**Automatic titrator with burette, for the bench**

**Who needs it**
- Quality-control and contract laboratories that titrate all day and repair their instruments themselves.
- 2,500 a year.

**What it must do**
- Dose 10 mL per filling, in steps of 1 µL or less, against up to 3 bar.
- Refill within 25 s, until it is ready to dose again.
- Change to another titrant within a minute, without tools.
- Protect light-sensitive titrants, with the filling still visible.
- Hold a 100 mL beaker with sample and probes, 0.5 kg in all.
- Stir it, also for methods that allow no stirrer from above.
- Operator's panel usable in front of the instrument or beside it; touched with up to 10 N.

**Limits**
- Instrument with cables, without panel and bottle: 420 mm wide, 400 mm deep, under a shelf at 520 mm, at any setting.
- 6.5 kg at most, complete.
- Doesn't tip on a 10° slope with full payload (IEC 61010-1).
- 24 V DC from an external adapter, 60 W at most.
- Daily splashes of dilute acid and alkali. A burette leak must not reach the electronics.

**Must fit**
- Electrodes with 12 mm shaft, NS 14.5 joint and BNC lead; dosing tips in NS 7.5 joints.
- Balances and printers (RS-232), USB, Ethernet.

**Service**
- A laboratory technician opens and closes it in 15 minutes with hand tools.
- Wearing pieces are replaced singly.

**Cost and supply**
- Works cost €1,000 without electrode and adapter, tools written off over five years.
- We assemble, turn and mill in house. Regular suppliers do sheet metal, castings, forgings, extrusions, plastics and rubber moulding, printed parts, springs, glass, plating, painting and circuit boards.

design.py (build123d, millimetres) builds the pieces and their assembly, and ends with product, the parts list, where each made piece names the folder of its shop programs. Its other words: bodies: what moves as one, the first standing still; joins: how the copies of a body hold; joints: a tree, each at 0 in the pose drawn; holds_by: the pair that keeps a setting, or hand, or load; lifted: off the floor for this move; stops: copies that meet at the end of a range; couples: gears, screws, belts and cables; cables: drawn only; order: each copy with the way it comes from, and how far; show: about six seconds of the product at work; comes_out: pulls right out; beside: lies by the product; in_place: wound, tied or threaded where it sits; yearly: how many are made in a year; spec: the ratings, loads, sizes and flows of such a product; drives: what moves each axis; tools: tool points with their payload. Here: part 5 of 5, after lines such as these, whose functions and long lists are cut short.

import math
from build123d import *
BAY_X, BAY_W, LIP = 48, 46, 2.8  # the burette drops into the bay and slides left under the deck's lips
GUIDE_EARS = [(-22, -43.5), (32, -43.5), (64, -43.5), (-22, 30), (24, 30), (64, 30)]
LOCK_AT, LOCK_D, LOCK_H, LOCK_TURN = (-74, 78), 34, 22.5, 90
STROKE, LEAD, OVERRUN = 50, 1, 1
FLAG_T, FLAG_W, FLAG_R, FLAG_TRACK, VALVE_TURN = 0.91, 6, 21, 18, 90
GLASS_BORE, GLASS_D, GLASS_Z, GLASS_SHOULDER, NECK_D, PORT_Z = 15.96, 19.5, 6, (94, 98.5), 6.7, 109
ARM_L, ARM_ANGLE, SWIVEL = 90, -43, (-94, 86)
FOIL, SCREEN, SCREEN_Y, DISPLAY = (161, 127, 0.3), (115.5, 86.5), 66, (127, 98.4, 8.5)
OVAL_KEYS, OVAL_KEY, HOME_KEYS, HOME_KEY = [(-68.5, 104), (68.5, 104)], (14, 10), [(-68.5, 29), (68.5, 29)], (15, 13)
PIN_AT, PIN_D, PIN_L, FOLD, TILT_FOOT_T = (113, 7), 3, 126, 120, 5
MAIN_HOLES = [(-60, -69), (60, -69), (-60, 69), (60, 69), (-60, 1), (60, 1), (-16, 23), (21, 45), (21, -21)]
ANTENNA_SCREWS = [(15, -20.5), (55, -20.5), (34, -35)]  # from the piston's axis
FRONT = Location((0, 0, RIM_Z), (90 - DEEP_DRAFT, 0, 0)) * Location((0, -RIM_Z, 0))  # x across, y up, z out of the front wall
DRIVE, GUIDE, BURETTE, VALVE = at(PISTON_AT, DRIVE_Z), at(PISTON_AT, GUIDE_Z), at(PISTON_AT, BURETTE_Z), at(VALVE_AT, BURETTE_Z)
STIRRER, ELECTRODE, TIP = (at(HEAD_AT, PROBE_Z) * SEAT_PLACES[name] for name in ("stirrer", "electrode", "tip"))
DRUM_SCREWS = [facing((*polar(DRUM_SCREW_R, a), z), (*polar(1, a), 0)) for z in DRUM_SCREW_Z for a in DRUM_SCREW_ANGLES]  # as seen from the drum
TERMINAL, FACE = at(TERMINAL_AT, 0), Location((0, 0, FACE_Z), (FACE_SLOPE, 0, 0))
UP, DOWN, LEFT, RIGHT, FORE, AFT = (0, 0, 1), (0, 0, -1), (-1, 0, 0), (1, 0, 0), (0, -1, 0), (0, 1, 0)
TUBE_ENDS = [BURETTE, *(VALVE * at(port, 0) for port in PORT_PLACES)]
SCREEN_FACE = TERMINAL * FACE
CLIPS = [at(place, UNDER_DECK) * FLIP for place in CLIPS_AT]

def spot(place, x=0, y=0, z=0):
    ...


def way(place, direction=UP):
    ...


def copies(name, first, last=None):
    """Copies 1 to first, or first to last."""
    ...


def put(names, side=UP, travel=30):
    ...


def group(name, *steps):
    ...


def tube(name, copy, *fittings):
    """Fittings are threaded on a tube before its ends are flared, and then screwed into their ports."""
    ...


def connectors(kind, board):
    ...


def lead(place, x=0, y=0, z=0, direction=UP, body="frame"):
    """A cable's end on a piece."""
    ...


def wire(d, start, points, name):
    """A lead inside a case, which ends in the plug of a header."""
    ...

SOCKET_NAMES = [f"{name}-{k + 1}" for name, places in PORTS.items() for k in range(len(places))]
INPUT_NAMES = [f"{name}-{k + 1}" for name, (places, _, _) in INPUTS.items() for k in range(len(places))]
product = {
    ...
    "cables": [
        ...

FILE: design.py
        *[wire(1, lead(SCREEN_FACE, x, y, 0, DOWN), [spot(SCREEN_FACE, x, y, -8), *points], "left keys" if x < 0 else "right keys")
          for x, y in OVAL_KEYS + HOME_KEYS for s in [math.copysign(1, x)]
          for points in [[spot(TERMINAL, s * 64, 108, 36), spot(TERMINAL, s * 40, 107, 39)] if y > SCREEN_Y else
                         [spot(TERMINAL, s * 67, 42, 17), spot(TERMINAL, s * 58, 75, 28), spot(TERMINAL, s * 36, 99, 38)]]],
    ],
    "order": [
        {"put": ["Chassis-1"]},
        put(copies("Clinch nut", 2), RIGHT, 10), put(copies("Clinch nut", 3, 4), LEFT, 10), put(copies("Clinch nut", 5, 8), FORE, 10),
        put(copies("Main standoff", len(MAIN_HOLES)), AFT, 20), put(copies("Drive standoff", 4), DOWN, 20), put(copies("Case foot", 4), DOWN, 10),
        group("main board", put("Main board"), put(SOCKET_NAMES, AFT), put(connectors("Header", "main"), FORE)),
        put("@main board", FORE, 40), put(copies("Main board screw", len(MAIN_HOLES)), FORE, 15),
        group("drive board", put("Drive board"), put(connectors("Header", "drive"))),
        put("@drive board"), put(copies("Drive board screw", 4), UP, 15),
        group("drive",
              put("Drive frame"), put(["Bearing outer ring-1", "Bearing inner ring-1"]), put(["Bearing spacer", "Spacer sleeve"]), put(["Bearing outer ring-2", "Bearing inner ring-2"]),
              put("Bearing retainer"), put(copies("Retainer screw", 4)), put("Lead screw", UP, 60),
              put("Spindle nut-1", DOWN, 35), put("Slotted disc", DOWN, 35), put("Spindle nut-2", DOWN, 35),
              put("Light barrier-1", RIGHT), put(copies("Barrier screw", 2), DOWN), put("Light barrier-2", FORE), put(copies("Barrier screw", 3, 4), FORE),
              put(copies("Guide rod", 2)), put(copies("Rod screw", 2), DOWN, 40),
              put(["Stepper", "Stepper shaft"]), put(copies("Stepper screw", 4), DOWN, 40),
              # The endless belt is laid round the loose pulleys, goes on the shafts with them, and is tensioned in the stepper's slots
              group("belt drive", put(copies("Pulley", 2)), {"put": ["Belt-1"], "in_place": "wound"}),
              put("@belt drive", DOWN), put(copies("Pulley screw", 2), RIGHT, 9),
              group("carriage",
                    put("Carriage"), put(copies("Carriage bush", 2), DOWN), put(copies("Carriage bush", 3, 4)), put("Back nut", DOWN), put("Key screw", LEFT, 15),
                    put("Nut spring", DOWN), put("Lead nut", DOWN), put(copies("Nut screw", 2), DOWN),
                    group("push rod", put("Push rod"), put("Push rod nut", DOWN, 25)), put("@push rod")),
              put("@carriage", UP, 110),
              group("bridge",
                    put("Bridge"), put(["Valve motor", "Valve motor shaft"], DOWN), put(copies("Valve motor screw", 3)), put("Dowel"),
                    put("Valve flag"), put("Slit coupling"), put("Valve shaft"),
                    put(copies("Valve set screw", 2), FORE, 15), put("Light barrier-3", RIGHT), put("Light barrier-4", AFT), put(copies("Barrier screw", 5, 8)),
                    put("Spring pin block"), put(copies("Pin block screw", 2))),
              put("@bridge", UP, 80), put(copies("Rod screw", 3, 4))),
        put("@drive", UP, 30), put(copies("Frame washer", 4), DOWN, 15), put(copies("Frame screw", 4), DOWN, 15),
        put("Drain outlet", AFT, 20), put("Drain hose", FORE, 12), put("Drain funnel"),
        put(connectors("Plug", "main"), FORE, 12), put(connectors("Plug", "drive"), UP, 12),
        group("housing",
              put("Housing"), put(copies("Seat insert", 2), DOWN), put("Tower bush", DOWN, 60), put("Tower seal"), put(copies("Cable clip", len(CLIPS)), DOWN),
              put("Bezel", FORE), put(["Power switch", "Power button"], way(FRONT), 50), put("Switch nut", way(FRONT, DOWN), 45),
              put("Lock knob", UP, 40), put("Lock seal", DOWN), put("Lock cam", DOWN), put("Lock screw", DOWN),
              group("guide", put("Burette guide"), put(copies("Foot spring", 2)), put(copies("Foot spring screw", 2))),
              put("@guide", DOWN), put(copies("Guide screw", len(GUIDE_EARS)), DOWN),
              group("wiper", put("Wiper"), put("Wiper seal")), put("@wiper", DOWN),
              group("antenna", put("Antenna board"), put("Tag coil"), put(connectors("Header", "antenna"), DOWN)),
              put("@antenna", DOWN), put(copies("Antenna screw", len(ANTENNA_SCREWS)), DOWN),
              group("magnetic stirrer",
                    put("Stirrer bracket"), put(["Magnet motor", "Magnet motor shaft"], DOWN), put(copies("Magnet motor screw", 2)), put("Magnet rotor"), put(copies("Magnet", 2))),
              put("@magnetic stirrer", DOWN), put(copies("Bracket screw", 3), DOWN), put(connectors("Plug", "antenna"), DOWN)),
        put("@housing", UP, 260), put(copies("Case screw", 2), LEFT, 15), put(copies("Case screw", 3, 4), RIGHT, 15),
        put(copies("Tie screw seal", 2)), put(copies("Bridge tie screw", 2)), put("Seat cap"),
        group("sensor card",
              put("Sensor plate"), put(copies("Sensor standoff", 4), LEFT),
              group("sensor board", put("Sensor board"), put(INPUT_NAMES + connectors("Header", "sensor"), RIGHT)),
              put("@sensor board", FORE), put(copies("Coaxial nut", 3), AFT), put(copies("Sensor board screw", 4), RIGHT), put(connectors("Plug", "sensor"), RIGHT)),
        put("@sensor card", AFT, 110), put("Blank plate", AFT), put(copies("Plate screw", 4), AFT),
        group("burette",
              put("Burette housing"), put("Radio tag", DOWN), put("Light shield", LEFT, 45), put("Centring ring", UP, 110), put("Glass cylinder", UP, 110), put("Locking screw"),
              group("piston", put("Piston rod"), put("Piston ring"), put("Piston")), put("@piston", DOWN, 55),
              group("valve", put("Valve body"), put("Valve spring", UP, 50), put("Spring seat"), put("Thrust washer"), put("Valve blade", UP, 60), put("Valve disc"), put("Valve head"), put("Valve ring")),
              put("@valve", UP, 40),
              *tube("connection tube", "Connection tube-1", 1, 2), *tube("suction tube", "Tube end-1", 3), *tube("dispensing tube", "Tube end-2", 4)),
        {"put": ["@burette"], "path": [[BAY_X, 0, 0], [0, 0, 40]]},
        group("stand",
              put("Stand base"), put("Post", UP, 45), put("Post screw-1", DOWN, 90), put("Friction washer", UP, 80),
              group("head", put("Stand head"), put("Beaker seat", UP, 45), put("Probe plate"),
                    *[put(f"Drum screw-{k + 1}", way(place), 15) for k, place in enumerate(DRUM_SCREWS)]), put("@head", UP, 80),
              put("Spring shim", UP, 55), put("Swivel spring", UP, 55), put("Post washer", UP, 40), put("Post screw-2", UP, 50), put("Column cap")),
        put("@stand", UP, 100), put("Stand washer"), group("knob", put("Stand bolt"), put("Stand knob")), put("@knob", UP, 50),
        group("stirrer",
              put("Stirrer body"), put("Stirrer bush", DOWN), put("Stirrer seal", DOWN),
              group("stirrer drive", put("Stirrer coupling"), put("Stirrer shaft", DOWN), put(["Stirrer motor", "Stirrer motor shaft"])),
              put("@stirrer drive", UP, 190), put("Stirrer grommet", AFT, 10), put("Stirrer cap")),
        put("@stirrer", UP, 55), put("Propeller", DOWN, 25),
        put(["Electrode", "Electrode head"], way(ELECTRODE), 110), put("Electrode plug", way(ELECTRODE), 15),
        group("tip", put("Tip adapter"), put("Dosing tip", way(TIP), 130)), put("@tip", way(TIP), 110), put("Parking sleeve", UP, 105),
        put("Clamping ring", DOWN, 95), group("rings", put("Threaded ring"), put("Spacing ring")), put("@rings", DOWN, 95),
        group("beaker", put("Beaker"), put("Sample", UP, 95)), put("@beaker", DOWN, 95),
        group("terminal",
              put("Terminal base"), put(copies("Terminal foot", 4), DOWN, 10), put("Cord bush", AFT),
              group("tilt feet", put("Long tilt foot"), put("Long foot trim", FORE, 10),
                    group("short foot", put("Short tilt foot"), put("Short foot trim", FORE, 10)), put("@short foot", DOWN), put(copies("Foot ring", 3, 4), DOWN, 10), put("Hinge pin", RIGHT, PIN_L + 5),
                    put("Foot ring-1", LEFT, 15), put("Foot ring-2", RIGHT, 15)),
              put("@tilt feet", DOWN, 15), put(copies("Pin washer", 2), DOWN, 10), put(copies("Pin screw", 2), DOWN, 15),
              group("terminal board", put("Terminal board"), put(connectors("Header", "terminal"))),
              put("@terminal board", UP, 40), put(copies("Terminal board screw", 4), UP, 45), put(connectors("Plug", "terminal"), UP, 35),
              group("face", put("Terminal top"), put("Display", way(FACE, DOWN)), put("Front foil", way(FACE), 10), put(copies("Oval key", 2) + copies("Home key", 2), way(FACE), 10)),
              put("@face"), put(copies("Shell screw", 4), DOWN, 55)),
        put("@terminal"), put(["Round plug", "Terminal plug", "Coaxial plug"], AFT, 15),
    ],
    "show": [
        {"move": {"lock": LOCK_TURN}, "seconds": 0.4},
        {"move": {"valve": VALVE_TURN, "stirrer": 720}, "seconds": 0.6},
        {"move": {"piston": STROKE, "stirrer": 3600}, "seconds": 2, "steady": True},
        {"move": {"valve": 0, "stirrer": 4320}, "seconds": 0.6},
        {"move": {"piston": 0, "swivel": SWIVEL[0], "stirrer": 5040}, "seconds": 1.5},
        {"move": {"magnetic stirrer": 1080, "valve": VALVE_TURN}, "seconds": 0.8, "steady": True},
        {"move": {"swivel": 0, "valve": 0}, "seconds": 1},
    ],
    "beside": ["Terminal base-1"],
    "spec": {
        "grams": 5500,
        "volts": 24, "watts": 60,
        "loads": [{"on": "Beaker-1", "newtons": 5, "way": DOWN}, {"on": "Display-1", "newtons": 10, "way": way(FACE, DOWN)}, {"on": "Piston-1", "newtons": 150, "way": DOWN}],
        "flows": [
            {"of": "water", "bar": 1, "in": spot(TUBE_ENDS[2], z=PORT_Z + 5), "out": spot(BURETTE, z=60), "open": {"valve": 0}, "shut": {"valve": VALVE_TURN}, "bore": 1},
            {"of": "water", "bar": 3, "in": spot(BURETTE, z=60), "out": spot(TUBE_ENDS[3], z=PORT_Z + 5), "open": {"valve": VALVE_TURN}, "shut": {"valve": 0}, "bore": 1},
        ],
    },
}
